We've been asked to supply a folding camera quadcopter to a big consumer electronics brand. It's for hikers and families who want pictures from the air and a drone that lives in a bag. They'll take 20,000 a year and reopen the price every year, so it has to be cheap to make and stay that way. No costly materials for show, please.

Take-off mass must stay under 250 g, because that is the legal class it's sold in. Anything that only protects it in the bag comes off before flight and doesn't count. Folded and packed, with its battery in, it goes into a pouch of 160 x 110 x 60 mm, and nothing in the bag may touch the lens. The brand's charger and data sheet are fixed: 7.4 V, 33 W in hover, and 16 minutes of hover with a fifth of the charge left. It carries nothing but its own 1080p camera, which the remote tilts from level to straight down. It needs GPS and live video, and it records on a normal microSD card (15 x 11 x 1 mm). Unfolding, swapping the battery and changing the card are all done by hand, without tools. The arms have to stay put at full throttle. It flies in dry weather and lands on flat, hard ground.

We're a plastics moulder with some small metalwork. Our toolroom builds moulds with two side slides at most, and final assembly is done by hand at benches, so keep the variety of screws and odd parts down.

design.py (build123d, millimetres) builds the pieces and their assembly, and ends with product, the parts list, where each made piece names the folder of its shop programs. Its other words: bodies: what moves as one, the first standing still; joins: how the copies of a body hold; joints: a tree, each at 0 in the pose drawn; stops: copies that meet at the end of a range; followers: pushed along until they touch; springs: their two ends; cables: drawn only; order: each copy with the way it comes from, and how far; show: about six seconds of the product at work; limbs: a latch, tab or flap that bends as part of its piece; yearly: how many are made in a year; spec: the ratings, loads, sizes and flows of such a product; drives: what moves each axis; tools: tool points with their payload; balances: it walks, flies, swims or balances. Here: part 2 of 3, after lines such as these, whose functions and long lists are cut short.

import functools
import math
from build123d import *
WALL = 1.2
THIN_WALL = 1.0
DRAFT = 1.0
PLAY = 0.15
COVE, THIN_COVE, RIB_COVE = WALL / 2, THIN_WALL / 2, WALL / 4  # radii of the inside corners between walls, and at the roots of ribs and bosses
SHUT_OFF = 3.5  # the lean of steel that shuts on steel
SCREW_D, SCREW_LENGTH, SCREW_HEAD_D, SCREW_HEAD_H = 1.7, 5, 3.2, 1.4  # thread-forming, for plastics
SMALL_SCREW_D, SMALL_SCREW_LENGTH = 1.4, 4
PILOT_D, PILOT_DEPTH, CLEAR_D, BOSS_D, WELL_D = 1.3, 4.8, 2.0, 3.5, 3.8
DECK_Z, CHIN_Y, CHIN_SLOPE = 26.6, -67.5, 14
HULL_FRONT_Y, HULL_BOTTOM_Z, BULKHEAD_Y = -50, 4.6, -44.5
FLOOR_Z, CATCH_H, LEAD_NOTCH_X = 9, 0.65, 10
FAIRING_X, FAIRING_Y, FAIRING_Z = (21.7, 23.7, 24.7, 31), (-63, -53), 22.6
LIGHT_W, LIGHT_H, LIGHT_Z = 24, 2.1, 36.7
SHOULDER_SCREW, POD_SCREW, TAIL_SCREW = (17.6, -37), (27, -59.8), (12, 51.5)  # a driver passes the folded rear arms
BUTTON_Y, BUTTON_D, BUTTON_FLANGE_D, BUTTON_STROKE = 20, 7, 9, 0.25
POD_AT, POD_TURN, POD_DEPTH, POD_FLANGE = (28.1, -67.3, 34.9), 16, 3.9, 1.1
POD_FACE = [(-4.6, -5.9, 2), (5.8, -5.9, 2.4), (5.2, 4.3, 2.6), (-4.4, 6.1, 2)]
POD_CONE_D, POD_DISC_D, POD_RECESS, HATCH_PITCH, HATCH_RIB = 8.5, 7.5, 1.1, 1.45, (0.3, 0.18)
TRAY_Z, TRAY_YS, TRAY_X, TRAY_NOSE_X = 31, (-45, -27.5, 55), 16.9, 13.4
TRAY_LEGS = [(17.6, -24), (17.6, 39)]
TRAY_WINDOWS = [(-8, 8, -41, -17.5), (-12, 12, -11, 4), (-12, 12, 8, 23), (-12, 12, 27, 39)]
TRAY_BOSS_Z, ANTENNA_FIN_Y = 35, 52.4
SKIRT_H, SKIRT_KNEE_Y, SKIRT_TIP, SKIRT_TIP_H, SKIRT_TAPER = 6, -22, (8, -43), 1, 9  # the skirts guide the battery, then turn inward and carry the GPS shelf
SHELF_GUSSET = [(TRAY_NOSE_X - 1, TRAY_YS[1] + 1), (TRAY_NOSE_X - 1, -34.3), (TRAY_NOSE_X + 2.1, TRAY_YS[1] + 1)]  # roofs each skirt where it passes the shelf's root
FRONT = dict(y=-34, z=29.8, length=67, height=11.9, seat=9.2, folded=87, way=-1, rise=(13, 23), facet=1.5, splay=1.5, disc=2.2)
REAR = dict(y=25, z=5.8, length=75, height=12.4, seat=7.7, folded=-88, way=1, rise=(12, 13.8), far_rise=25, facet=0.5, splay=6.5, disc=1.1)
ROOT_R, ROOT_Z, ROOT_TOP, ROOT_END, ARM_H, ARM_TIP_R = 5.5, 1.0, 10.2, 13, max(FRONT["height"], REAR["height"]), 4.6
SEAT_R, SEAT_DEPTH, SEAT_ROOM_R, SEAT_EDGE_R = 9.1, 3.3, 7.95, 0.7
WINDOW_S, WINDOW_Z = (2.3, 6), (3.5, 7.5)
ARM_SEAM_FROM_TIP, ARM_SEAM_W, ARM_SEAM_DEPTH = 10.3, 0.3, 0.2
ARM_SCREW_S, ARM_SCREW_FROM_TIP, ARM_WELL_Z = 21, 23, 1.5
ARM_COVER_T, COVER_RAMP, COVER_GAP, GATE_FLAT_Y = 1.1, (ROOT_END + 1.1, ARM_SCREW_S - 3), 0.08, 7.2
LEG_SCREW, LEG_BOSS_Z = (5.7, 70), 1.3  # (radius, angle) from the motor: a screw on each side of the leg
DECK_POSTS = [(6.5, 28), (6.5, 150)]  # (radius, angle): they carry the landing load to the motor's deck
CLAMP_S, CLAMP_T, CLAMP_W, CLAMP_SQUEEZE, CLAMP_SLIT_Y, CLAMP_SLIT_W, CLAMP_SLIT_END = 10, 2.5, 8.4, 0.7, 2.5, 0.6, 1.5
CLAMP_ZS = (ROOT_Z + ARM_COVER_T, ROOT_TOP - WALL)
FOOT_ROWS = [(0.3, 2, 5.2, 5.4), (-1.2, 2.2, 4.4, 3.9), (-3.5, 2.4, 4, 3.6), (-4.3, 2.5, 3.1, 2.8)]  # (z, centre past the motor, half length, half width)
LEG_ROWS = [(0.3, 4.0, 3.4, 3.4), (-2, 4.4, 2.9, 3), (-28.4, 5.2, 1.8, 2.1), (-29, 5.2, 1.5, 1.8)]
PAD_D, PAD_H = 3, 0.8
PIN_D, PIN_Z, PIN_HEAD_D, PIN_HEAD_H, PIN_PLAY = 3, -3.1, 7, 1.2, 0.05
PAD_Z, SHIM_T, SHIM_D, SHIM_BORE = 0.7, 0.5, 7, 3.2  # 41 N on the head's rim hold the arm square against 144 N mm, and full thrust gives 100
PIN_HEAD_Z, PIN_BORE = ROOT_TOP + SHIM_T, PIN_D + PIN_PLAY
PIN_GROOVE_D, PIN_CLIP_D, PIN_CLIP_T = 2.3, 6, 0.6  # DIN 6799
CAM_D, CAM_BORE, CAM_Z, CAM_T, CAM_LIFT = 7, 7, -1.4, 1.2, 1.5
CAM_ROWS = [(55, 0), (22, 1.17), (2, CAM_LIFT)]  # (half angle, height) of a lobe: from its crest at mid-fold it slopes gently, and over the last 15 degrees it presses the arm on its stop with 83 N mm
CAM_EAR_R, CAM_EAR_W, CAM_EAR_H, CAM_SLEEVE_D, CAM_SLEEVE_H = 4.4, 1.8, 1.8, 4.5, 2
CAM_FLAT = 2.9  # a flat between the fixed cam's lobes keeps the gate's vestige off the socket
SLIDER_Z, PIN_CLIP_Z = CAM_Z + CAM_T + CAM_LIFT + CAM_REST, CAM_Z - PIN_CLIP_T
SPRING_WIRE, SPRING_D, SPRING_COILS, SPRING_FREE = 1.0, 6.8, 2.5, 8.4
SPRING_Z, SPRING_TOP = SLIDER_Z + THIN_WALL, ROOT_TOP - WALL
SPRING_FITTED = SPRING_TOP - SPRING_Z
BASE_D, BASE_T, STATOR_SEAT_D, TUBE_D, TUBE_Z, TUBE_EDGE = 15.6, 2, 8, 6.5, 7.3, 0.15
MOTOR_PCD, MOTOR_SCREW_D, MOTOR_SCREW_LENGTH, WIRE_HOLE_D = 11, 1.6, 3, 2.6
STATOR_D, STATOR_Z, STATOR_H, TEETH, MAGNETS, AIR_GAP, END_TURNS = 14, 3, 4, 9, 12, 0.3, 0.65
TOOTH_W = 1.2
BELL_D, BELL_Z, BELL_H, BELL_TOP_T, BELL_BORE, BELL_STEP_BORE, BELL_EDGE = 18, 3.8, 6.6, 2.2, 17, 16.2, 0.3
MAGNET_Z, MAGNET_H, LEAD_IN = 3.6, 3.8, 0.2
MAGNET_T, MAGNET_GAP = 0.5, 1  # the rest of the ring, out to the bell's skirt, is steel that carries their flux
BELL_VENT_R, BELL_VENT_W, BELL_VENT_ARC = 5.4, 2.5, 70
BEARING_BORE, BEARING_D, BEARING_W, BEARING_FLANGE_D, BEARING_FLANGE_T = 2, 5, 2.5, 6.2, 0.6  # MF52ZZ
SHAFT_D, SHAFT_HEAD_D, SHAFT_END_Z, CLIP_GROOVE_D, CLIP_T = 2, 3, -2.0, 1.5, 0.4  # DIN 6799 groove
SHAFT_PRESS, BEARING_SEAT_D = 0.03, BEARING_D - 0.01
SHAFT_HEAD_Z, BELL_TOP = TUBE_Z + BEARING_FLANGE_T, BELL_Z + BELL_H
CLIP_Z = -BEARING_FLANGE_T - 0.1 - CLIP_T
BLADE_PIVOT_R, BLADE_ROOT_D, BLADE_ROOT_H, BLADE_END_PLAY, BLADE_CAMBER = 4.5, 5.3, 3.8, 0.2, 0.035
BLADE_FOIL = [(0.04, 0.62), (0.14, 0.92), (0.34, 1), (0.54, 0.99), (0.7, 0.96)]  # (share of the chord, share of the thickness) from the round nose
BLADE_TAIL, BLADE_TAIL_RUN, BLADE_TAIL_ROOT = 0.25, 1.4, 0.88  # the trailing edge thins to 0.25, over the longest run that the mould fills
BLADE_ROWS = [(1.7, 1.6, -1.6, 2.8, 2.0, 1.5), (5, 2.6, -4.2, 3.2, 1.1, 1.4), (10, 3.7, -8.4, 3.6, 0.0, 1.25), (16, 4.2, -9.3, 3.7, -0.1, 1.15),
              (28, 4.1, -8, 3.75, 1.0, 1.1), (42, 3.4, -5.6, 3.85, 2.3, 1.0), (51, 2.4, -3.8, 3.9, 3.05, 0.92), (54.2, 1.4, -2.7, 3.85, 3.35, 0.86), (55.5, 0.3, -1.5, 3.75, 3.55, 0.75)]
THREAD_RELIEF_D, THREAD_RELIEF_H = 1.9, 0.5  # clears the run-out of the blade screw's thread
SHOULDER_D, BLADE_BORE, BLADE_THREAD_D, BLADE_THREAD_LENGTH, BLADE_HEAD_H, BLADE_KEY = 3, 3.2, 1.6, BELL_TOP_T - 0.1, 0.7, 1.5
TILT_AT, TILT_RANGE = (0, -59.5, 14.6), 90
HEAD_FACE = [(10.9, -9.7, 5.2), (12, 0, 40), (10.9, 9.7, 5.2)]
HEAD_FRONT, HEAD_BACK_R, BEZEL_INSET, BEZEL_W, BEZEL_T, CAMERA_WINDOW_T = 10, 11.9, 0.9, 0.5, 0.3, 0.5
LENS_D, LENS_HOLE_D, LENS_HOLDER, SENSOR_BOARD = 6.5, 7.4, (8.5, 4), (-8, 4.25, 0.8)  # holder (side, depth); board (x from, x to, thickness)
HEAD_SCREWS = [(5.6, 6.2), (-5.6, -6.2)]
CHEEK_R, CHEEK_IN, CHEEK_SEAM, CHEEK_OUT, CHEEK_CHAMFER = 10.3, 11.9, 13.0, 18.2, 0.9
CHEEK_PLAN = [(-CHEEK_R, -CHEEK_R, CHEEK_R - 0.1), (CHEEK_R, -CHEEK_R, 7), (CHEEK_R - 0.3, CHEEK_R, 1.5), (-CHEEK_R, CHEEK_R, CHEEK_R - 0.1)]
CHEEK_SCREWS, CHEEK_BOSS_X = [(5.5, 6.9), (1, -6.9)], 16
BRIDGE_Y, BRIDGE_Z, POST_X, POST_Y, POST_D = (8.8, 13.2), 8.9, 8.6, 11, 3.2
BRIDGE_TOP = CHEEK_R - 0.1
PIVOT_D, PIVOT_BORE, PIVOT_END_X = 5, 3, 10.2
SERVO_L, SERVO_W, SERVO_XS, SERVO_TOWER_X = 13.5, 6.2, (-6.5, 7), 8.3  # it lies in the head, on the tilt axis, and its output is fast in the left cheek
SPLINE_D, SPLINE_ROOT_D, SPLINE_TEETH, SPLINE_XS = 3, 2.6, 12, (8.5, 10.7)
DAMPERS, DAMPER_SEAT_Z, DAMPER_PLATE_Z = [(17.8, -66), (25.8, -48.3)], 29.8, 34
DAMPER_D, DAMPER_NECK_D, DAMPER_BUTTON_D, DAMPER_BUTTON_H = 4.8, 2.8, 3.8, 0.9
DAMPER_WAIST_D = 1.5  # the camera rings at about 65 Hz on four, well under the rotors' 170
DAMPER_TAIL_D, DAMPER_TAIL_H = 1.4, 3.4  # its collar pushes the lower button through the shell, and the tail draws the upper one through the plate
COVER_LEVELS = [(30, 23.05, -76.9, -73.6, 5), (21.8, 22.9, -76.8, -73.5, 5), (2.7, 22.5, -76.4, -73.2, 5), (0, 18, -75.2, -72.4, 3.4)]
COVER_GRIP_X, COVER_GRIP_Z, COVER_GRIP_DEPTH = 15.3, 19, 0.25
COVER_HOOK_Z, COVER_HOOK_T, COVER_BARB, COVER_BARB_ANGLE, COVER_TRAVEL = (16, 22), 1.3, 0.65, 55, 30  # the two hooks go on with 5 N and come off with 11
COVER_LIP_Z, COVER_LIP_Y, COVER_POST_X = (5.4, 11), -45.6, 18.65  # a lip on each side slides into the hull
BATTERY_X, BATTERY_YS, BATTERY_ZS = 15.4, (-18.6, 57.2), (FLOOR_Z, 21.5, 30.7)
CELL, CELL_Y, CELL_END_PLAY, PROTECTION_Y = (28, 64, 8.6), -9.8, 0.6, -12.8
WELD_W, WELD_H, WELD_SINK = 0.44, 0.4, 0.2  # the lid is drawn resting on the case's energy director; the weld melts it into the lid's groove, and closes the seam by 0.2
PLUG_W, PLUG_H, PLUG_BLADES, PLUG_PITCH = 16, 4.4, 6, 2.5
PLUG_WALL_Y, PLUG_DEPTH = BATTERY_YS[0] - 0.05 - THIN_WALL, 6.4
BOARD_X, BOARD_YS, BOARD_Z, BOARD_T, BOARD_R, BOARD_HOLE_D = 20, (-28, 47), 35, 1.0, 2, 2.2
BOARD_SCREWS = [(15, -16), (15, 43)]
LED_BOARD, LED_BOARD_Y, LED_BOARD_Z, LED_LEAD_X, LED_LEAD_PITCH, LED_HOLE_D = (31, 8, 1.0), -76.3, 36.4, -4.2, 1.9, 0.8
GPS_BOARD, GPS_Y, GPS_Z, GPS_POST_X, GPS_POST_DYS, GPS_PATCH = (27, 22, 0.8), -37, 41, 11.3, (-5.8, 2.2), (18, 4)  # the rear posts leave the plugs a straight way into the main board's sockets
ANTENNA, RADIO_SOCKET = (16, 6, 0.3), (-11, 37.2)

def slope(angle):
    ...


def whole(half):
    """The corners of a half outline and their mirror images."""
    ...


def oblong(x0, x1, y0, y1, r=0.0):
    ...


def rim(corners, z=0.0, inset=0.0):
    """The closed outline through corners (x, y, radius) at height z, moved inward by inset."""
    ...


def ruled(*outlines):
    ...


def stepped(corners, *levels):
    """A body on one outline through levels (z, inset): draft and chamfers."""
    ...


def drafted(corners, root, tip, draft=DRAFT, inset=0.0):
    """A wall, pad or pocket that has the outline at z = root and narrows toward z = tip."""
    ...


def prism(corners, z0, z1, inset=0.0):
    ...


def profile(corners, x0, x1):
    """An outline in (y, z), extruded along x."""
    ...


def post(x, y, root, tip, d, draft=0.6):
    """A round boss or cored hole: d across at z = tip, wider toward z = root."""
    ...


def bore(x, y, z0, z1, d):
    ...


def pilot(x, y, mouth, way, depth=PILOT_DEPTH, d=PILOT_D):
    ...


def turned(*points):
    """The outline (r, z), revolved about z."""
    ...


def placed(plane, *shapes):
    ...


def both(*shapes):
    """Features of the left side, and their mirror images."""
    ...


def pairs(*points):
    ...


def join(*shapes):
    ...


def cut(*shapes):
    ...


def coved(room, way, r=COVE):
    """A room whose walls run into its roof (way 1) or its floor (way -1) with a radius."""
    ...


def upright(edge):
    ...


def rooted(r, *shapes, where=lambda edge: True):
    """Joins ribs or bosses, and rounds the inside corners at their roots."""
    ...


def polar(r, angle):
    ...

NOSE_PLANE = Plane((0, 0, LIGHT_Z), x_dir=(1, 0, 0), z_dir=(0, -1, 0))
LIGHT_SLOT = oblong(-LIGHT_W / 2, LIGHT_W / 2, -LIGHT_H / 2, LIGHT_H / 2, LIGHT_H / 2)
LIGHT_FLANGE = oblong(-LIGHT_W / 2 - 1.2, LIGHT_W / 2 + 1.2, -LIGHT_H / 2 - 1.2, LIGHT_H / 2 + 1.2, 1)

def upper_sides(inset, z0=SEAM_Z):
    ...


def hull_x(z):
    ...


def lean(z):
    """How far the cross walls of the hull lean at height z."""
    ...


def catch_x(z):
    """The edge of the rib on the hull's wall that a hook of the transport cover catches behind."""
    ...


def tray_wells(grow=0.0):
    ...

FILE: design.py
def tray_skirt():
    """A wall beside the battery that runs on under the GPS posts, and tapers to its tip."""
    (x, y), inner, end, low = SKIRT_TIP, BATTERY_X + 0.2, TRAY_LEGS[1][1], TRAY_Z - SKIRT_H
    half = (TRAY_X - inner) / 2
    plan = [(x - half, y), (x + half, y), (TRAY_X, SKIRT_KNEE_Y), (TRAY_X, end), (inner, end), (inner, SKIRT_KNEE_Y)]
    under_tip = profile([(y, TRAY_Z - SKIRT_TIP_H), (y, low - 1), (y + SKIRT_TAPER, low - 1), (y + SKIRT_TAPER, low)], 0, TRAY_X)
    return drafted(plan, TRAY_Z, low, 0.6).cut(under_tip).solid()


def make_battery_tray():
    top = TRAY_Z + WALL
    gps_posts = [(x, GPS_Y + y) for x, y in GPS_HOLES]
    with BuildPart() as tray:
        with BuildSketch(Plane.XY.offset(TRAY_Z)):
            for x, y0, y1 in ((TRAY_X, *TRAY_YS[1:]), (TRAY_NOSE_X, TRAY_YS[0], TRAY_YS[1] + 4)):
                with Locations((0, (y0 + y1) / 2)):
                    RectangleRounded(2 * x, y1 - y0, 1.5)
            with Locations(*pairs(*TRAY_LEGS)):
                Circle(2.4)
            for x0, x1, y0, y1 in TRAY_WINDOWS:
                with Locations(((x0 + x1) / 2, (y0 + y1) / 2)):
                    RectangleRounded(x1 - x0, y1 - y0, 2, mode=Mode.SUBTRACT)
        extrude(amount=WALL)
        join(*both(prism(SHELF_GUSSET, TRAY_Z, top)))
        rooted(RIB_COVE, *both(tray_skirt()), where=lambda edge: edge.length > 10)
        join(*(post(x, y, TRAY_Z, FLOOR_Z, BOSS_D - 0.1, 0.75) for x, y in pairs(*TRAY_LEGS)))
        join(drafted(oblong(-1.6, 1.6, PLUG_WALL_Y - 1.5, PLUG_WALL_Y), TRAY_Z + 0.5, BATTERY_ZS[1] + PLUG_H / 2 + 0.05), prism(oblong(-1.7, 1.7, PLUG_WALL_Y - 1.7, -16), TRAY_Z, top))
        join(*(post(x, y, top, BOARD_Z, BOSS_D, DRAFT) for x, y in pairs(*BOARD_SCREWS)), *(post(x, y, top, GPS_Z, BOSS_D, DRAFT) for x, y in gps_posts))
        join(*(post(x, y, top, TRAY_BOSS_Z, WELL_D + 2, 1) for x, y in pairs(TAIL_SCREW)), post(0, BUTTON_Y + 5, top, BOARD_Z, 2.4))
        rooted(COVE, drafted(oblong(-ANTENNA[0] / 2, ANTENNA[0] / 2, ANTENNA_FIN_Y, ANTENNA_FIN_Y + WALL), top, top + ANTENNA[1] + 1.2, 0.7))
        cut(*tray_wells(), *(bore(x, y, TRAY_Z, TRAY_BOSS_Z + 1, CLEAR_D) for x, y in pairs(TAIL_SCREW)))
        cut(*(pilot(x, y, FLOOR_Z, 1) for x, y in pairs(*TRAY_LEGS)), *(post(x, y, top + 0.1, TRAY_Z - 3, 1.5) for x, y in pairs(*TRAY_LEGS)))
        cut(*(pilot(x, y, BOARD_Z, -1) for x, y in pairs(*BOARD_SCREWS)), *(pilot(x, y, GPS_Z, -1) for x, y in gps_posts))
    return tray.part


def make_left_pod():
    with BuildPart() as pod:
        add(stepped(POD_FACE, (-POD_DEPTH, 0), (-0.4, 0.06), (0, 0.46)))
        join(prism([(-5.5, -6.8, 0.5), (2.2, -6.8, 0.5), (2.2, 0), (-2, 3.5), (-5.5, 3.5, 0.5)], -POD_DEPTH, -POD_DEPTH + POD_FLANGE))  # trapped behind the shells
        cut(drafted(POD_FACE, -POD_DEPTH - 0.1, -POD_RECESS - WALL, inset=WALL))
        cut(turned((0, -POD_RECESS), (POD_DISC_D / 2, -POD_RECESS), (POD_CONE_D / 2, 0), (POD_CONE_D / 2, 1), (0, 1)))
        with BuildSketch(Plane.XY.offset(-POD_RECESS)):
            for angle in (45, -45):
                with Locations(Rotation(0, 0, angle)), GridLocations(HATCH_PITCH, 1, 5, 1):
                    Rectangle(HATCH_RIB[0], POD_CONE_D)
            Circle(POD_DISC_D / 2 - 0.1, mode=Mode.INTERSECT)
        extrude(amount=HATCH_RIB[1])
    return pod.part


def mirrored(part, plane):
    with BuildPart() as other:
        add(part)
        mirror(about=plane, mode=Mode.REPLACE)
    return other.part


def make_right_pod():
    return mirrored(make_left_pod(), Plane.YZ)


def make_light_lens():
    board = -LED_BOARD_Y + LED_BOARD[2] + 0.05
    with BuildPart() as flange:
        join(*placed(NOSE_PLANE, prism(LIGHT_FLANGE, board, 90)))
        add(upper_sides(WALL + 0.05), mode=Mode.INTERSECT)
        cut(*placed(NOSE_PLANE, prism(oblong(-LIGHT_W / 2 + 0.2, LIGHT_W / 2 - 0.2, -5, 5), 70, board + 0.9)))  # room for the LEDs
    with BuildPart() as lens:
        join(*placed(NOSE_PLANE, prism(LIGHT_SLOT, board + 1.2, 90)))
        add(upper_sides(0.1), mode=Mode.INTERSECT)
        add(flange.part)
    return lens.part


def cover_body(inset=0.0):
    """The transport cover's outside, before its top and back are trimmed; with an inset, the room in it."""
    return ruled(*(rim(whole([(0, front, 90), (x, corner, r), (x, -40, 0)]), z + inset * (1 if z != 2.7 else 0.55), inset * (1 if z else 0.5)) for z, x, front, corner, r in COVER_LEVELS))


def cover_trim():
    """The side view of the transport cover: it follows the chin and passes under the fairings."""
    top, step, knee, back = DECK_Z - PLAY, FAIRING_Z - PLAY, COVER_HOOK_Z[0], HULL_FRONT_Y - PLAY
    edge = [(back + lean(-1), -1), (back - 0.15, knee), (back - 0.15 - (step - knee) * slope(SHUT_OFF), step)]  # above the slide the core shuts on the cavity along this edge
    return [(-90, -1), *edge, (FAIRING_Y[1] - 0.1, step), (FAIRING_Y[0] - 0.2, top), (CHIN_Y, top), (-90, top + (CHIN_Y + 90) * slope(CHIN_SLOPE))]


COVER_CATCH_Y, COVER_POST_YS = BULKHEAD_Y + WALL + lean(COVER_HOOK_Z[0]) + 0.05, (HULL_FRONT_Y - 6.2, HULL_FRONT_Y - 4.6)
COVER_HOOK_X = catch_x(COVER_HOOK_Z[0]) - 0.07


def cover_hook():
    x, y, root = COVER_HOOK_X, COVER_CATCH_Y, sum(COVER_POST_YS) / 2
    crest = y + COVER_BARB / slope(COVER_BARB_ANGLE)
    outline = [(x, root), (x, y), (x + COVER_BARB, crest), (x + COVER_BARB, crest + 0.4), (x - 0.1, y + 2.3), (x - 0.9, y + 2.3), (x - COVER_HOOK_T, y - 2), (x - COVER_HOOK_T, root)]
    return drafted(outline, *COVER_HOOK_Z, 0.55)


def cover_lip(y, taper):
    corners = [(hull_x(z) - WALL - 0.03 - inward - way * taper, z + up * taper) for inward, way, z, up in
               ((0, 1, COVER_LIP_Z[0], 1), (0, 1, COVER_LIP_Z[1], -1), (1.5, -1, COVER_LIP_Z[1], -1), (1.5, -1, COVER_LIP_Z[0], 1))]
    return Wire.make_polygon([(x, y, z) for x, z in corners])


def make_camera_cover():
    with BuildPart() as grips:
        join(*both(drafted(oblong(COVER_GRIP_X, 30, -85, -62), -1, COVER_GRIP_Z)))
        cut(cover_body(COVER_GRIP_DEPTH))
    with BuildPart() as posts:  # the roots of the hooks and lips
        rows = [(0, COVER_POST_X), *((z, COVER_HOOK_X - COVER_HOOK_T + (z - COVER_HOOK_Z[0]) * slope(0.55)) for z in COVER_HOOK_Z)]
        join(*both(ruled(*(rim(oblong(x, 30, COVER_POST_YS[0] + z * slope(0.6), COVER_POST_YS[1]), z) for z, x in rows))))
        add(cover_body(WALL / 2), mode=Mode.INTERSECT)
    with BuildPart() as cover:
        add(cover_body())
        cut(cover_body(WALL + COVER_GRIP_DEPTH), *grips.solids())
        add(profile(cover_trim(), -30, 30), mode=Mode.INTERSECT)
        add(posts.part)
        join(*both(cover_hook(), ruled(cover_lip(COVER_POST_YS[1] - 0.3, 0), cover_lip(COVER_LIP_Y - 1, 0.085), cover_lip(COVER_LIP_Y, 0.4))))
        join(*both(prism(oblong(COVER_POST_X + 1, COVER_POST_X + 3, sum(COVER_POST_YS) / 2, HULL_FRONT_Y - 0.6), *(sum(COVER_LIP_Z) / 2 + way * 0.7 for way in (-1, 1)))))  # ties each lip to the wall
        join(prism(oblong(-8, 8, HULL_FRONT_Y - 2.5, HULL_FRONT_Y + 3, 1), WALL + 0.08, 2 * WALL + 0.1))  # rests on the belly plate
    return cover.part


# ---- Arms
def beam_plan(arm):
    length = arm["length"]
    root = ROOT_R + ROOT_R * (ROOT_R - ARM_TIP_R) / length
    return [(-ROOT_R, -root, ROOT_R - 0.2), (length, -ARM_TIP_R), (length, ARM_TIP_R), (-ROOT_R, root, ROOT_R - 0.2)]


def beam_roof(arm, inset=0.0):
    """The arm's top and its facets, through rows (along, height, facet)."""
    start, end = arm["rise"]
    rows = [(-ROOT_R - 1, ROOT_TOP, 0.25), (start, ROOT_TOP, 0.25), (end, arm["height"], arm["facet"]), (arm["length"] + 1, arm["height"], arm["facet"])]
    sections = []
    for s, top, facet in rows:
        half = ROOT_R - (ROOT_R - ARM_TIP_R) * s / arm["length"] - (top - facet) * slope(DRAFT) - facet
        sections += placed(Plane.YZ, rim(whole([(half + 3, -3), (half + 3, top - 3), (half, top)]), s + inset * 0.8, inset))
    if "far_rise" not in arm:
        return ruled(*sections)
    near, low, far = Vector(end, -ARM_TIP_R, arm["height"]), Vector(start, ARM_TIP_R, ROOT_TOP + 0.2), Vector(arm["far_rise"], ARM_TIP_R, arm["height"])
    bevel = placed(Plane(low, z_dir=(far - near).cross(low - near)), prism(oblong(-40, 40, -40, 40), -inset, 20))[0]  # on the side away from the window the top rises slowly
    return ruled(*sections).cut(bevel & prism(oblong(start - 1, 60, -9, 9), ROOT_TOP + 0.2 - inset, 20)).solid()


def motor_z(arm):
    return arm["seat"] - SEAT_DEPTH


def arm_screws(arm):
    return ARM_SCREW_S, arm["length"] - ARM_SCREW_FROM_TIP


def round_motor(arm, *places):
    """Points at (radius, angle) from the motor, on both sides of the arm."""
    return [(arm["length"] + x, side * y) for x, y in (polar(*place) for place in places) for side in (1, -1)]


def motor_screws(x=0.0):
    return [(x + a, b) for a, b in (polar(MOTOR_PCD / 2, k * 120) for k in range(3))]


def arm_room(arm, wall=WALL):
    """The channel for the wires and the room under the motor, both open downward."""
    length, deck = arm["length"], motor_z(arm) - wall
    with BuildPart() as room:
        add(stepped(beam_plan(arm), *((z, wall + z * slope(DRAFT)) for z in (-1, ARM_H + 1))))
        add(beam_roof(arm, wall), mode=Mode.INTERSECT)
        cut(prism(oblong(-10, WINDOW_S[0] + 0.5, -10, 10), -2, ARM_H))
        fillet(room.edges().filter_by(lambda e: abs((e % 0.5).X) > 0.4 and e.center().Z > ROOT_TOP / 2), COVE)
        cut(post(0, 0, ARM_H, -2, 2 * (CAM_BORE / 2 + wall - 0.3)))
        cut(post(length, 0, ARM_H + 1, deck, 2 * (SEAT_R + 0.4 + wall)))
        join(coved(post(length, 0, -1, deck, 2 * (SEAT_R - wall - 0.1), DRAFT), 1))
    return room.part.solid()


def wire_window(grow=0.0):
    return placed(Plane.XZ, prism(oblong(*WINDOW_S, *WINDOW_Z, 0.9), ROOT_R - WALL - 0.35, 30, -grow))[0]


def arm_shell(arm):
    """The arm whose wire window lies on its -y side."""
    length, seat, deck = arm["length"], arm["seat"], motor_z(arm)
    with BuildPart() as shell:
        add(drafted(beam_plan(arm), 0, ARM_H + 1))
        add(beam_roof(arm), mode=Mode.INTERSECT)
        cut(post(length, 0, ARM_H + 2, seat - 0.3, BELL_D + 0.8, 1), prism(oblong(-10, ROOT_END, -10, 10), -1, ROOT_Z))
        cut(post(length, 0, -1, seat, 2 * SEAT_R - 2))
        seam = length - ARM_SEAM_FROM_TIP
        cut(*prism(oblong(seam - ARM_SEAM_W, seam, -9, 9), -1, ARM_H + 1).cut(drafted(beam_plan(arm), -1, ARM_H + 1, inset=ARM_SEAM_DEPTH)).solids())
        with BuildPart(mode=Mode.PRIVATE) as cup:
            add(post(length, 0, 0, seat, 2 * SEAT_R - 0.15, 0.8))
            fillet(cup.edges().filter_by(GeomType.CIRCLE).sort_by(Axis.Z)[0], SEAT_EDGE_R)
        add(cup.part)
        cut(arm_room(arm), post(length, 0, seat + 1, deck, 2 * SEAT_ROOM_R, DRAFT))
        rooted(RIB_COVE, *((post(s, 0, ARM_H, ARM_WELL_Z + WALL, BOSS_D, DRAFT) & beam_roof(arm, WALL / 2)).solid() for s in arm_screws(arm)))
        cut(*(pilot(s, 0, ARM_WELL_Z + WALL, 1) for s in arm_screws(arm)))
        if arm is FRONT:
            join(*(post(x, y, deck - WALL / 2, LEG_BOSS_Z, BOSS_D + 0.9, DRAFT) for x, y in round_motor(arm, LEG_SCREW)))
            cut(*(pilot(x, y, LEG_BOSS_Z, 1, deck) for x, y in round_motor(arm, LEG_SCREW)))
        # the root takes the spring and the cams
        join(drafted(oblong(0, CAM_EAR_R + 1.3, -CAM_EAR_W / 2 - 1.2, CAM_EAR_W / 2 + 1.2, 0.7), SPRING_TOP + 0.5, ROOT_Z, 0.6))
        cut(post(0, 0, ROOT_Z - 0.1, SPRING_TOP, CAM_BORE), bore(0, 0, 0, ROOT_TOP + 1, PIN_BORE), turned((0, ROOT_TOP - 1.8), (PIN_BORE / 2 + 0.3, ROOT_TOP + 0.05), (0, ROOT_TOP + 0.05)))
        cut(drafted(oblong(-CAM_EAR_R - 0.12, CAM_EAR_R + 0.12, -CAM_EAR_W / 2 - 0.07, CAM_EAR_W / 2 + 0.07), ROOT_Z - 0.1, SLIDER_Z + CAM_EAR_H + CAM_LIFT, 0.6))
        cut(wire_window())
        # the motor's deck
        cut(*(bore(x, y, 0, seat, MOTOR_SCREW_D + 0.3) for x, y in motor_screws(length)), bore(length, 0, 0, seat, BEARING_FLANGE_D + 0.2))
        cut(prism(oblong(length - SEAT_ROOM_R + 0.35, length - MOTOR_PCD / 2 + WIRE_HOLE_D / 2, -1.5, 1.5, 0.6), deck - WALL - 0.5, deck + 0.5))
    return shell.part


def make_rear_left_arm():
    return arm_shell(REAR)


def make_rear_right_arm():
    return mirrored(arm_shell(REAR), Plane.XZ)


def make_front_left_arm():
    return mirrored(arm_shell(FRONT), Plane.XZ)


def make_front_right_arm():
    return arm_shell(FRONT)

def foot_body(arm, rows, inset=0.0, extra=()):
    return ruled(*(rim(oblong(arm["length"] + c - a, arm["length"] + c + a, -b, b, a * 0.72), z, inset) for z, c, a, b in (*extra, *rows)))


def foot_core(arm, rows, depth):
    (_, c0, a0, b0), (z1, c1, a1, b1) = rows[1:3]
    share = (rows[1][0] - depth) / (rows[1][0] - z1)
    return foot_body(arm, [(arm["disc"] + 0.4, c0, a0 + 0.05, b0 + 0.05), (depth, c0 + (c1 - c0) * share, a0 + (a1 - a0) * share, b0 + (b1 - b0) * share)], THIN_WALL + 0.1)


def cover_wells(arm, grow=0.0):
    return [post(s, 0, -0.5, ARM_WELL_Z + grow, SCREW_HEAD_D + 0.3 + 1.6 * grow, 1) for s in arm_screws(arm)]


def arm_cover(arm, rows, core_z):
    """It lies close between the arm's walls, and shuts their channel."""
    length, t, gap, step = arm["length"], ARM_COVER_T, WALL + COVER_GAP, ROOT_Z + ARM_COVER_T
    side_view = [(6, ROOT_Z), (ROOT_END, ROOT_Z), (ROOT_END, 0), (length, 0), (length, t), (COVER_RAMP[1], t), (COVER_RAMP[0], step), (6, step)]
    with BuildPart() as cover:
        add(drafted(beam_plan(arm), 0, step, inset=gap))
        add(placed(Plane.XZ, prism(side_view, -9, 9)), mode=Mode.INTERSECT)
        join(post(length, 0, 0, arm["disc"], 2 * (SEAT_R - gap - 0.1), DRAFT), (foot_body(arm, rows) & bore(length, 0, -40, 1, 2 * (SEAT_R - gap - 0.15))).solid())
        join(*(post(s, 0, t / 2, ARM_WELL_Z + WALL, SCREW_HEAD_D + 2.2, 1) for s in arm_screws(arm)))
        join(*(post(x, y, t / 2, motor_z(arm) - WALL, 1.6) for x, y in round_motor(arm, *DECK_POSTS[:2 if arm is FRONT else 1])))
        cut(foot_core(arm, rows, core_z), *cover_wells(arm), *(bore(s, 0, 0, ARM_H, CLEAR_D) for s in arm_screws(arm)))
    return cover.part


def clamp_outline():
    """A plug in the arm's root, cut from sheet: its slit is pushed over the three motor wires, and the cover squeezes it by 10%."""
    h, (a, b) = (CLAMP_ZS[1] - CLAMP_ZS[0] + CLAMP_SQUEEZE) / 2, (CLAMP_SLIT_Y + way * CLAMP_SLIT_W / 2 for way in (1, -1))
    return [(-CLAMP_W / 2, -h, 1), (CLAMP_W / 2, -h, 1), (CLAMP_W / 2, h, 1), (a, h), (a, -CLAMP_SLIT_END), (b, -CLAMP_SLIT_END), (b, h), (-CLAMP_W / 2, h, 1)]


def make_wire_clamp():
    with BuildPart() as clamp:
        with BuildSketch():
            add(Face(rim(clamp_outline())))
        extrude(amount=CLAMP_T)
    return clamp.part


FOOT_CORE_Z, LEG_CORE_Z = -3.2, -13


def make_rear_arm_cover():
    return arm_cover(REAR, FOOT_ROWS, FOOT_CORE_Z)


def make_front_arm_cover():
    with BuildPart() as cover:
        add(arm_cover(FRONT, LEG_ROWS, LEG_CORE_Z))
        cut(prism(oblong(0, 2 * FRONT["length"], GATE_FLAT_Y, SEAT_R), -1, FRONT["disc"] + 0.1))  # room for the gate's mark
        cut(*(hole for x, y in round_motor(FRONT, LEG_SCREW) for hole in (post(x, y, FRONT["disc"] + 0.1, LEG_BOSS_Z, BOSS_D + 1.05, 3), bore(x, y, 0, LEG_BOSS_Z, CLEAR_D))))
    return cover.part


# ---- Fold hinge
def cam_lobes(z0, way):
    """Two lobes along x that rise from z0."""
    def sector(half, z):
        inner, outer = ([Vector(*polar(r, k * half), z) for k in (-1, 0, 1)] for r in (PIN_D / 3, CAM_D * 0.6))
        return Wire([Edge.make_three_point_arc(*outer), Edge.make_line(outer[2], inner[2]), Edge.make_three_point_arc(*inner[::-1]), Edge.make_line(inner[0], outer[0])])
    band = bore(0, 0, z0 - 2, z0 + 2, CAM_D - 0.1).cut(bore(0, 0, z0 - 3, z0 + 3, PIN_BORE + 0.2))
    lobe = (ruled(*(sector(half, z0 + way * z) for half, z in CAM_ROWS)) & band).solid()
    return lobe, lobe.rotate(Axis.Z, 180)


def make_fixed_cam():
    with BuildPart() as cam:
        with BuildSketch():
            Circle(CAM_D / 2)
            Rectangle(2 * CAM_EAR_R, CAM_EAR_W)
            with Locations((0, CAM_FLAT)):
                Rectangle(CAM_D, CAM_D, align=(Align.CENTER, Align.MIN), mode=Mode.SUBTRACT)
        extrude(amount=CAM_T)
        join(*cam_lobes(CAM_T, 1))
        Hole(PIN_BORE / 2)
    return cam.part


def make_sliding_cam():
    with BuildPart() as cam:
        with BuildSketch():
            Circle(CAM_D / 2)
        extrude(amount=THIN_WALL)
        with BuildSketch():
            Rectangle(2 * CAM_EAR_R, CAM_EAR_W)
            Circle(CAM_D / 2 - 0.02, mode=Mode.SUBTRACT)
        extrude(amount=CAM_EAR_H)
        with BuildSketch(Plane.XY.offset(THIN_WALL)):
            Circle(CAM_SLEEVE_D / 2)
        extrude(amount=CAM_SLEEVE_H)
        join(*cam_lobes(0, -1))
        Hole(PIN_BORE / 2 + 0.02)
    return cam.part


def ring(outer, inner, z0, z1):
    with BuildPart() as part:
        with BuildSketch(Plane.XY.offset(z0)):
            Circle(outer / 2)
            Circle(inner / 2, mode=Mode.SUBTRACT)
        extrude(amount=z1 - z0)
    return part.part


def revolved(*points):
    with BuildPart() as part:
        with BuildSketch(Plane.XZ):
            Polygon(*points, align=None)
        revolve(axis=Axis.Z)
    return part.part


def make_hinge_spring():
    return ring(SPRING_D, SPRING_D - 2 * SPRING_WIRE, 0, SPRING_FITTED)


def make_hinge_shim():
    return ring(SHIM_D, SHIM_BORE, 0, SHIM_T)


PIN_GROOVE_ZS, PIN_CHAMFER = (PIN_CLIP_Z, CAM_Z + 0.05), 0.3


def make_hinge_pin():
    r, head, g, c, top = PIN_D / 2, PIN_HEAD_D / 2, PIN_GROOVE_D / 2, PIN_CHAMFER, PIN_HEAD_Z + PIN_HEAD_H
    return revolved((0, PIN_Z), (r - c, PIN_Z), (r, PIN_Z + c), (r, PIN_GROOVE_ZS[0]), (g, PIN_GROOVE_ZS[0]), (g, PIN_GROOVE_ZS[1]), (r, PIN_GROOVE_ZS[1]),
                    (r, PIN_HEAD_Z), (head, PIN_HEAD_Z), (head, top - c), (head - c, top), (0, top))


def e_clip(groove, outside, t):
    with BuildPart() as clip:
        with BuildSketch():
            Circle(outside / 2)
            Circle(groove / 2, mode=Mode.SUBTRACT)
            Rectangle(outside, 0.85 * groove, align=(Align.MIN, Align.CENTER), mode=Mode.SUBTRACT)
        extrude(amount=t)
    return clip.part


def make_hinge_clip():
    return e_clip(PIN_GROOVE_D, PIN_CLIP_D, PIN_CLIP_T)


# ---- Motor
def make_motor_base():
    r, c = BEARING_SEAT_D / 2, TUBE_EDGE
    with BuildPart() as base:
        with BuildSketch(Plane.XZ):
            Polygon((r, c), (r + c, 0), (BASE_D / 2, 0), (BASE_D / 2, BASE_T), (STATOR_SEAT_D / 2, BASE_T), (STATOR_SEAT_D / 2, STATOR_Z), (TUBE_D / 2, STATOR_Z),
                    (TUBE_D / 2, TUBE_Z - c), (TUBE_D / 2 - c, TUBE_Z), (r + c, TUBE_Z), (r, TUBE_Z - c), align=None)
        revolve(axis=Axis.Z)
        with Locations(*motor_screws()):
            Hole(MOTOR_SCREW_D / 2)
        with Locations((-MOTOR_PCD / 2, 0)):
            Hole(WIRE_HOLE_D / 2)
    return base.part


def make_motor_bell():
    r, hub, seat, ring_top, under = BELL_D / 2, SHAFT_HEAD_D / 2, BELL_BORE / 2, MAGNET_Z + MAGNET_H, BELL_TOP - BELL_TOP_T
    with BuildPart() as bell:
        with BuildSketch(Plane.XZ):
            Polygon((hub, under + LEAD_IN), (hub + LEAD_IN, under), (BELL_STEP_BORE / 2, under), (BELL_STEP_BORE / 2, ring_top), (seat, ring_top), (seat, BELL_Z + LEAD_IN), (seat + LEAD_IN, BELL_Z),
                    (r, BELL_Z), (r, BELL_TOP - BELL_EDGE), (r - BELL_EDGE, BELL_TOP), (hub, BELL_TOP), align=None)
        revolve(axis=Axis.Z)
        with BuildSketch(Plane.XY.offset(BELL_TOP)):
            with Locations((0, BLADE_PIVOT_R), (0, -BLADE_PIVOT_R)):
                Circle(BLADE_THREAD_D / 2)
            for middle in (0, 180):
                SlotArc(Edge.make_circle(BELL_VENT_R, start_angle=middle - BELL_VENT_ARC / 2, end_angle=middle + BELL_VENT_ARC / 2), BELL_VENT_W)
        extrude(amount=-BELL_TOP_T, mode=Mode.SUBTRACT)
        with Locations((0, BLADE_PIVOT_R, BELL_TOP), (0, -BLADE_PIVOT_R, BELL_TOP)):
            Hole(THREAD_RELIEF_D / 2, THREAD_RELIEF_H)
    return bell.part


SHAFT_GROOVE_ZS = (CLIP_Z - 0.03, CLIP_Z + CLIP_T + 0.03)


def make_motor_shaft():
    r, head, g, c = SHAFT_D / 2, (SHAFT_HEAD_D + SHAFT_PRESS) / 2, CLIP_GROOVE_D / 2, 0.2
    return revolved((0, SHAFT_END_Z), (r - c, SHAFT_END_Z), (r, SHAFT_END_Z + c), (r, SHAFT_GROOVE_ZS[0]), (g, SHAFT_GROOVE_ZS[0]), (g, SHAFT_GROOVE_ZS[1]), (r, SHAFT_GROOVE_ZS[1]),
                    (r, SHAFT_HEAD_Z), (head, SHAFT_HEAD_Z), (head, BELL_TOP - c), (head - c, BELL_TOP), (0, BELL_TOP))


def make_stator_core():
    with BuildPart() as core:
        with BuildSketch(Plane.XY.offset(STATOR_Z)):
            Circle(STATOR_D / 2)
            Circle(STATOR_D / 2 - 0.55, mode=Mode.SUBTRACT)
            with PolarLocations(STATOR_D / 2, TEETH, 180 / TEETH):
                Rectangle(2, 1, mode=Mode.SUBTRACT)
            with PolarLocations(STATOR_D * 0.37, TEETH):
                Rectangle(2.9, TOOTH_W)
            Circle(STATOR_SEAT_D / 2 + 0.1)
            Circle(TUBE_D / 2 + 0.02, mode=Mode.SUBTRACT)
        extrude(amount=STATOR_H)
    return core.part


def make_stator_winding():
    inner, outer = STATOR_SEAT_D / 2 + 0.2, STATOR_D / 2 - 0.85
    with BuildPart() as winding:
        with PolarLocations((inner + outer) / 2, TEETH), Locations((0, 0, STATOR_Z + STATOR_H / 2)):
            Box(outer - inner, TOOTH_W + 2 * END_TURNS, STATOR_H + 2 * END_TURNS)
            Box(outer - inner, TOOTH_W, STATOR_H, mode=Mode.SUBTRACT)
        add(ring(2 * outer - 0.2, 2 * inner + 0.6, STATOR_Z - END_TURNS - 0.02, STATOR_Z - 0.2))
    return winding.part


def make_magnet_ring():
    outer, inner = BELL_BORE / 2 - 0.02, STATOR_D / 2 + AIR_GAP
    with BuildPart() as rotor:
        with BuildSketch(Plane.XY.offset(MAGNET_Z)):
            Circle(outer)
            Circle(inner, mode=Mode.SUBTRACT)
            with PolarLocations(inner, MAGNETS):
                Rectangle(2 * MAGNET_T, MAGNET_GAP, mode=Mode.SUBTRACT)
        extrude(amount=MAGNET_H)
    return rotor.part


def make_bearing_outer():
    r, f = BEARING_D / 2, BEARING_FLANGE_D / 2
    return revolved((1.58, 0.15), (2.1, 0.15), (2.1, 0), (f, 0), (f, BEARING_FLANGE_T), (r, BEARING_FLANGE_T), (r, BEARING_W), (2.1, BEARING_W), (2.1, BEARING_W - 0.15), (1.58, BEARING_W - 0.15))


def make_bearing_inner():
    return ring(3.1, BEARING_BORE, 0, BEARING_W)


def make_shaft_clip():
    return e_clip(CLIP_GROOVE_D, 4, CLIP_T)


# ---- Blades: along +x from the pivot, z from the top of the bell
def blade_point(row, share, lift=0.0):
    """The point of a row's camber line at that share of the chord from the leading edge."""
    s, lead, trail, lead_z, trail_z, _ = row
    return Vector(s, lead + (trail - lead) * share, lead_z + (trail_z - lead_z) * share + 4 * share * (1 - share) * BLADE_CAMBER * (lead - trail) + lift)


def blade_section(row):
    """An aerofoil: a round nose, thickest at a third of the chord, and a thin tail."""
    chord, t = row[1] - row[2], row[5]
    tail_root = max((1 - BLADE_TAIL_RUN / chord, BLADE_TAIL_ROOT), (0.82, 0.84 * t))  # a narrow section keeps its proportions
    foil = [*((share, t * part) for share, part in BLADE_FOIL), tail_root, (1, BLADE_TAIL)]
    sides = []
    for way in (1, -1):
        points = [blade_point(row, 0), *(blade_point(row, share, way * thick / 2) for share, thick in foil)]
        ways = [Vector(0, 0, way * 1.6 * t), (points[-1] - points[-2] - Vector(0, 0, way * 0.15)) / (1 - math.sqrt(foil[-2][0]))]
        sides.append(Edge.make_spline(points, ways, parameters=[0, *(math.sqrt(share) for share, _ in foil)], scale=False))
    return Wire([sides[0], Edge.make_line(sides[0] @ 1, sides[1] @ 1), sides[1]])


def make_ccw_blade():
    with BuildPart() as blade:
        add(Solid.make_loft([blade_section(row) for row in BLADE_ROWS]))
        with Locations((0, 0, BLADE_END_PLAY / 2)):
            Cylinder(BLADE_ROOT_D / 2, BLADE_ROOT_H, align=(Align.CENTER, Align.CENTER, Align.MIN))
        Hole(BLADE_BORE / 2)
    return blade.part


def make_cw_blade():
    return mirrored(make_ccw_blade(), Plane.XZ)


BLADE_SHOULDER_H = BLADE_ROOT_H + BLADE_END_PLAY
BLADE_SCREW_OUTLINE = [(0, -BLADE_THREAD_LENGTH), (BLADE_THREAD_D / 2, -BLADE_THREAD_LENGTH), (BLADE_THREAD_D / 2, 0), (SHOULDER_D / 2, 0), (SHOULDER_D / 2, BLADE_SHOULDER_H),
                       (BLADE_ROOT_D / 2, BLADE_SHOULDER_H), (BLADE_ROOT_D / 2, BLADE_SHOULDER_H + BLADE_HEAD_H - 0.15), (BLADE_ROOT_D / 2 - 0.15, BLADE_SHOULDER_H + BLADE_HEAD_H), (0, BLADE_SHOULDER_H + BLADE_HEAD_H)]


def make_blade_screw():
    with BuildPart() as screw:
        add(revolved(*BLADE_SCREW_OUTLINE))
        with BuildSketch(Plane.XY.offset(BLADE_SHOULDER_H + BLADE_HEAD_H)):
            RegularPolygon(BLADE_KEY / 2, 6, major_radius=False)
        extrude(amount=-BLADE_KEY, mode=Mode.SUBTRACT)
    return screw.part


def pan_screw(d, length, head_d, head_h, point):
    with BuildPart() as screw:
        add(revolved((0, -length), (d * (0.1 if point > d / 2 else 0.38), -length), (d / 2, point - length), (d / 2, 0), (head_d / 2, 0), (head_d / 2, head_h * 0.58), (head_d * 0.34, head_h), (0, head_h)))
        with BuildSketch(Plane.XY.offset(head_h)):
            Rectangle(d, d / 4)
            Rectangle(d / 4, d)
        extrude(amount=-head_h / 2, mode=Mode.SUBTRACT)
    return screw.part


def make_screw():
    return pan_screw(SCREW_D, SCREW_LENGTH, SCREW_HEAD_D, SCREW_HEAD_H, 0.8 * SCREW_D)


def make_small_screw():
    return pan_screw(SMALL_SCREW_D, SMALL_SCREW_LENGTH, 2.7, 1.15, 0.8 * SMALL_SCREW_D)


def make_motor_screw():
    return pan_screw(MOTOR_SCREW_D, MOTOR_SCREW_LENGTH, SCREW_HEAD_D, 1.3, 0.2)


def make_leg_pad():
    return revolved((0, 0), (0, -PAD_H), (PAD_D * 0.425, -PAD_H), (PAD_D / 2, 0))


# ---- Camera. Outlines of the head are (x, z); its pieces are built along y, the cheeks along x.
def along_y(*shapes):
    """Shapes built with z toward the lens, laid into the camera's frame."""
    return placed(Plane.XZ, *shapes)


def along_x(*shapes):
    return placed(Plane.YZ, *shapes)


HEAD_PLAN = whole(HEAD_FACE)
HEAD_INNER = HEAD_FRONT - CAMERA_WINDOW_T - WALL


def head_pivots():
    """The way for the servo cap's boss on the left, and the bearing on the hollow pivot on the right."""
    return along_x(bore(0, 0, PIVOT_END_X - 1, CHEEK_IN + 1, PIVOT_D + 0.4), bore(0, 0, 1 - PIVOT_END_X, -CHEEK_IN - 1, PIVOT_D + 0.02))


def make_camera_front():
    inner, face, side = HEAD_INNER, HEAD_FRONT - CAMERA_WINDOW_T, LENS_HOLDER[0] / 2 + 0.05
    with BuildPart() as housing:
        join(*along_y(stepped(HEAD_PLAN, (0, 0), (face - 0.6, 0.15), (face + BEZEL_T, 0.45))))
        cut(*along_y(drafted(HEAD_PLAN, -0.1, inner, inset=THIN_WALL + 0.1), prism(HEAD_PLAN, face, HEAD_FRONT, BEZEL_INSET - 0.05)))
        cut(*along_y(turned((0, inner - 1), (LENS_HOLE_D / 2, inner - 1), (LENS_HOLE_D / 2, inner + 0.5), (LENS_HOLE_D / 2 + 1, face), (0, face))))
        join(*along_y(*(post(x, z, inner + 0.3, 0, BOSS_D - 0.1) for x, z in HEAD_SCREWS)))
        join(*along_y(*(drafted(oblong(x - 1.1, x + 1.1, z, math.copysign(HEAD_FACE[-1][1] - 0.6, z)), inner + 0.1, 0.3, 0.6) for x, z in HEAD_SCREWS)))  # tie the bosses to the wall
        join(*along_y(*(drafted(oblong(side, side + WALL, -2, 2), inner + 0.1, inner - 2).rotate(Axis.Z, a) for a in range(0, 360, 90))))  # locate the lens holder
        cut(*along_y(*(pilot(x, z, 0, 1) for x, z in HEAD_SCREWS)), *head_pivots())
    return housing.part


def head_back(inset=0.0):
    barrel = along_x(bore(0, 0, -20, 20, 2 * (HEAD_BACK_R - inset)))[0]
    return (along_y(drafted(HEAD_PLAN, inset * 0.1, -HEAD_BACK_R - 1, 1.5, inset))[0] & barrel).solid()


def head_wells(grow=0.0):
    return along_y(*(post(x, z, -HEAD_BACK_R - 1, -WALL + grow, SCREW_HEAD_D + 0.2 + 1.5 * grow) for x, z in HEAD_SCREWS))


def tied_boss(x, z):
    """The boss round a screw's well, which runs on into the nearer wall."""
    r, way = (SCREW_HEAD_D + 0.2 + 1.5 * WALL) / 2, math.copysign(1, z)
    return drafted([(x - r, z - way * r, r), (x + r, z - way * r, r), (x + r, way * 12), (x - r, way * 12)], -HEAD_BACK_R - 1, 0, 0.6, -(HEAD_BACK_R + 1) * slope(0.6))


def make_camera_back():
    side = SERVO_W / 2
    ribs = [*(oblong(way * x - 0.62, way * x + 0.62, way * side, way * 12) for way in (1, -1) for x in (-4.5, 0.5)), oblong(SERVO_XS[0] - 6, SERVO_XS[0], -0.62, 0.62), oblong(SERVO_XS[1], SERVO_XS[1] + 6, -0.62, 0.62)]
    with BuildPart() as housing:
        add(head_back())
        room = head_back(THIN_WALL + 0.1)
        cut(room.fillet(COVE, room.faces().sort_by(Axis.Y)[-1].edges()))
        rooted(RIB_COVE, *((boss & head_back(THIN_WALL / 2)).solid() for boss in along_y(*(tied_boss(x, z) for x, z in HEAD_SCREWS))))
        rooted(RIB_COVE, *((rib & head_back(THIN_WALL / 2)).solid() for rib in along_y(*(drafted(rib, -HEAD_BACK_R, -5.5, 0.6) for rib in ribs))))  # hold the servo by its far end
        cut(*head_wells(), *along_y(*(bore(x, z, 0, -HEAD_BACK_R, CLEAR_D) for x, z in HEAD_SCREWS)), *head_pivots())
    return housing.part


BEZEL_INSETS, CAMERA_WINDOW_INSET = (BEZEL_INSET, BEZEL_INSET + BEZEL_W), BEZEL_INSET + BEZEL_W + 0.05


def make_camera_bezel():
    with BuildPart() as bezel:
        with BuildSketch():
            add(Face(rim(HEAD_PLAN, 0, BEZEL_INSETS[0])))
            add(Face(rim(HEAD_PLAN, 0, BEZEL_INSETS[1])), mode=Mode.SUBTRACT)
        extrude(amount=BEZEL_T)
    return bezel.part


def make_camera_window():
    with BuildPart() as window:
        with BuildSketch():
            add(Face(rim(HEAD_PLAN, 0, CAMERA_WINDOW_INSET)))
        extrude(amount=CAMERA_WINDOW_T)
    return window.part


SENSOR_FRONT = HEAD_INNER - LENS_HOLDER[1]


def make_camera_module():  # it looks along z
    (x0, x1, t), side = SENSOR_BOARD, LENS_HOLDER[0] / 2
    with BuildPart() as module:
        add(prism(oblong(x0, x1, -side, side, 0.5), SENSOR_FRONT - t, SENSOR_FRONT))
        join(prism(oblong(-side, side, -side, side, 0.5), SENSOR_FRONT, HEAD_INNER))
        join(turned((0, HEAD_INNER), (LENS_D / 2, HEAD_INNER), (LENS_D / 2, HEAD_INNER + 0.8), (2.6, HEAD_INNER + 0.8), (0.9, HEAD_INNER + 0.3), (0, HEAD_INNER + 0.6)))
        join(prism(oblong(x0 + 0.2, x0 + 2.4, -2.6, 2.6), SENSOR_FRONT, SENSOR_FRONT + 1.1))  # the socket
    return module.part


def beyond_cheek():
    """All that lies outside the drafted inner face of the left cheek."""
    return along_y(prism([(CHEEK_IN + 0.14, -CHEEK_R - 2), (60, -CHEEK_R - 2), (60, CHEEK_R + 2), (CHEEK_IN - 0.12, CHEEK_R + 2)], -15, 13))[0]


def make_camera_yoke():
    top, (y0, y1) = DAMPER_PLATE_Z - TILT_AT[2], BRIDGE_Y
    with BuildPart() as yoke:
        ear = [(CHEEK_R - 1, BRIDGE_Z - 5), (y1 - 0.06, BRIDGE_Z - 2), (y1, BRIDGE_TOP), (CHEEK_R - 2, BRIDGE_TOP)]  # carries the bridge, behind the sweep of the head
        plate = (profile(CHEEK_PLAN, CHEEK_IN - 0.5, CHEEK_SEAM).fuse(profile(ear, CHEEK_IN - 0.5, CHEEK_SEAM)) & beyond_cheek()).solid()
        join(*both(plate, *along_x(*(post(y, z, CHEEK_SEAM, CHEEK_BOSS_X, 2.9) for y, z in CHEEK_SCREWS))))
        join(profile([(y0, BRIDGE_TOP), (y1, BRIDGE_TOP), (y1 - 0.06, BRIDGE_Z - 2), (y1 - 1.1, BRIDGE_Z - 2), (y1 - 1.15, BRIDGE_Z), (y0 + 0.03, BRIDGE_Z)], -CHEEK_SEAM + 0.5, CHEEK_SEAM - 0.5))
        join(*(post(x, y, BRIDGE_Z + 0.5, top, POST_D) for x, y in pairs((POST_X, POST_Y))))
        cut(*(pilot(x, y, top, -1, 7) for x, y in pairs((POST_X, POST_Y))))
        cut(*both(*along_x(*(pilot(y, z, CHEEK_BOSS_X, -1, 3.6, 1.1) for y, z in CHEEK_SCREWS))))
        cut(*both(*along_x(bore(0, 0, 5, 20, PIVOT_D + 0.1))))
    return yoke.part


def cheek_body(inset=0.0):
    return stepped(CHEEK_PLAN, (CHEEK_SEAM - inset, inset), (CHEEK_OUT - CHEEK_CHAMFER - inset * 0.42, inset + 0.08), (CHEEK_OUT - inset, inset + 0.08 + CHEEK_CHAMFER - inset * 0.58))


def cheek_wells(grow=0.0):
    return [post(y, z, CHEEK_OUT + 1, CHEEK_BOSS_X + THIN_WALL - grow, 2.9 + 1.7 * grow) for y, z in CHEEK_SCREWS]


def cheek_notch(grow=0.0):
    return prism(oblong(CHEEK_R - 3, CHEEK_R + 1, -1.1, 1.1), CHEEK_SEAM - 1, CHEEK_SEAM + 2.8, -grow)


def cheek_cap(boss, *holes):
    """A cheek's cap, with z along the tilt axis; its boss reaches through the yoke into the head."""
    with BuildPart() as cap:
        add(cheek_body())
        cut(cheek_body(THIN_WALL))
        join(*((well & cheek_body(THIN_WALL / 2)).solid() for well in cheek_wells(THIN_WALL)), boss)
        cut(*cheek_wells(), *(bore(y, z, CHEEK_SEAM, CHEEK_OUT, SMALL_SCREW_D + 0.2) for y, z in CHEEK_SCREWS), *holes)
    return cap.part


def cheek_boss(end):
    r = PIVOT_D / 2
    return turned((0, end), (r - 0.35, end), (r - 0.06, end + 0.3), (r + 0.02, CHEEK_OUT - THIN_WALL / 2), (0, CHEEK_OUT - THIN_WALL / 2))


def spline(z0, z1, shrink=0.0):
    """The serrated end of the servo's output."""
    return prism([polar((SPLINE_ROOT_D if k % 2 else SPLINE_D) / 2 - shrink, k * 180 / SPLINE_TEETH) for k in range(2 * SPLINE_TEETH)], z0, z1)


def spline_well(grow=0.0):
    return post(0, 0, CHEEK_OUT + 1, SPLINE_XS[1] + WALL - grow, 2.9 + 1.7 * grow)


def make_servo_cap():
    """Its boss is pressed on the servo's spline, and a screw draws it home."""
    return cheek_cap(cheek_boss(SPLINE_XS[0]), spline(SPLINE_XS[0] - 1, SPLINE_XS[1], 0.015), spline_well(), bore(0, 0, SPLINE_XS[0], CHEEK_OUT, SMALL_SCREW_D + 0.2))


def make_pivot_cap():
    """The two leads are laid into its hollow pivot through the slot."""
    pivot = cheek_boss(PIVOT_END_X).cut(post(0, 0, PIVOT_END_X - 0.1, CHEEK_OUT, PIVOT_BORE - 0.15, 0.55), drafted(oblong(0, 4, -0.85, 0.85), PIVOT_END_X - 0.1, CHEEK_OUT, 0.6))
    return mirrored(cheek_cap(pivot.solid(), cheek_notch()), Plane.XY)


def make_servo_case():
    side = SERVO_W / 2
    with BuildPart() as case:
        join(*along_x(prism(oblong(-side, SERVO_L - side, -side, side, 0.8), *SERVO_XS), bore(0, 0, SERVO_XS[1], SERVO_TOWER_X, SERVO_W - 0.8)))
        cut(*along_x(bore(0, 0, SERVO_XS[1] - 2, SERVO_TOWER_X, SPLINE_D + 0.06)))
    return case.part


def make_servo_output():
    with BuildPart() as output:
        join(*along_x(bore(0, 0, SERVO_XS[1] - 1.95, SPLINE_XS[0] - 0.1, SPLINE_D), spline(SPLINE_XS[0] - 0.2, SPLINE_XS[1])))
        cut(*along_x(bore(0, 0, SPLINE_XS[1] - 3.6, SPLINE_XS[1], 1.1)))
    return output.part


YOKE_POSTS = pairs((POST_X, TILT_AT[1] + POST_Y))


def make_damper_plate():
    (x0, y0), (x1, y1), r = *DAMPERS, DAMPER_D / 2 + 0.4
    with BuildPart() as plate:
        add(prism(whole([(8, y0 + 4, 4), (x0 - 1, y0 - r, 2), (x0 + r, y0 - r, r - 0.1), (x0 + r, y0 + 1.5, 2), (15, -57, 3), (x1 + r, y1 - r - 0.6, r - 0.1), (x1 + r, y1 + r, r - 0.1)]),
                  DAMPER_PLATE_Z, DAMPER_PLATE_Z + WALL))
        with BuildSketch(Plane.XY.offset(DAMPER_PLATE_Z)):
            with Locations(*pairs(*DAMPERS)):
                Circle(DAMPER_NECK_D / 2)
            with Locations(*YOKE_POSTS):
                Circle(CLEAR_D / 2)
            with Locations((0, -55)):
                SlotOverall(9, 4.6)
        extrude(amount=WALL, mode=Mode.SUBTRACT)
        join(prism(oblong(-13, 13, -60.7, -59.5), DAMPER_PLATE_Z, DAMPER_PLATE_Z + WALL + 1.4), prism(oblong(-21, 21, -52, -50.8), DAMPER_PLATE_Z, DAMPER_PLATE_Z + WALL + 1.4))
        r, z = POST_D / 2 + 0.06, DAMPER_PLATE_Z  # sockets take the yoke's posts, so that the driver's push and torque pass the dampers by
        join(*(turned((r, z), (r + 0.02, z - 0.7), (r + 0.3, z - 1), (r + 0.95, z - 1), (r + 1, z)).translate((x, y, 0)) for x, y in YOKE_POSTS))
    return plate.part


def make_damper():
    neck, button, h = DAMPER_NECK_D / 2, DAMPER_BUTTON_D / 2, DAMPER_PLATE_Z - DAMPER_SEAT_Z
    end, tail = h + WALL + DAMPER_BUTTON_H + 0.4, DAMPER_TAIL_D / 2
    lower = [(button, -WALL - 0.25), (button, -WALL), (neck, -WALL), (neck, 0), (button, 0), (DAMPER_D / 2, 0.4), (button, 0.8), (DAMPER_WAIST_D / 2, 1.2)]
    return revolved((0, -WALL - DAMPER_BUTTON_H), (neck - 0.4, -WALL - DAMPER_BUTTON_H), *lower, *((r, h - z) for r, z in lower[::-1]), (tail, end), (tail, end + DAMPER_TAIL_H), (0, end + DAMPER_TAIL_H))


# ---- Battery
BATTERY_PLAN = oblong(-BATTERY_X, BATTERY_X, *BATTERY_YS, 2)


def socket_notch():
    return prism(oblong(-PLUG_W / 2 - 0.05, PLUG_W / 2 + 0.05, BATTERY_YS[0] - 1, BATTERY_YS[0] + 2), BATTERY_ZS[1] - PLUG_H / 2 - 0.05, BATTERY_ZS[1] + PLUG_H / 2 + 0.05 + WELD_SINK)


def battery_half(seam, far):
    """A half of the case, from the seam to its floor or roof, with ribs before the cells."""
    way = math.copysign(1, far - seam)
    with BuildPart() as half:
        add(stepped(BATTERY_PLAN, (seam, 0), (far - way * 0.5, 0.14), (far, 0.6)))
        cut(coved(drafted(BATTERY_PLAN, seam - way * 0.1, far - way * THIN_WALL, 0.6, THIN_WALL), way, THIN_COVE), socket_notch())
        join(*both(drafted(oblong(9.6, 13, CELL_Y - CELL_END_PLAY - WALL, CELL_Y - CELL_END_PLAY), far - way * 0.5, far - way * 5.5, 0.6)))
    return half

def weld_line(z, *levels):
    """A ridge on the middle of the rim through levels (height, width); it stops short of the socket."""
    outer, inner = (stepped(BATTERY_PLAN, *((z + h, THIN_WALL / 2 - way * w / 2) for h, w in levels)) for way in (1, -1))
    return outer.cut(inner, prism(oblong(-PLUG_W / 2 - 0.3, PLUG_W / 2 + 0.3, BATTERY_YS[0] - 1, BATTERY_YS[0] + 2), z - 1, z + 1)).solid()


def make_battery_case():
    seam, x, y = BATTERY_ZS[1] - WELD_SINK, BATTERY_X - THIN_WALL, BATTERY_YS[1] - THIN_WALL
    with BuildPart() as case:
        add(battery_half(seam, BATTERY_ZS[0]).part)
        for rib, tip in ((oblong(x - 1.25, x + 0.6, -16.15, -14.65), oblong(x - 1.1, x - 0.05, -16, -14.8)), (oblong(7.85, 9.35, y - 1.5, y + 0.6), oblong(8, 9.2, y - 1.25, y - 0.05))):  # their tips locate the lid
            rooted(RIB_COVE, *both(drafted(rib, BATTERY_ZS[0] + 0.5, seam, 0.6)), where=upright)
            join(*both(stepped(tip, (seam, 0), (seam + 0.9, 0.01), (seam + 1.2, 0.2))))
        join(weld_line(seam, (0, WELD_W), (WELD_H, 0.04)))
    return case.part
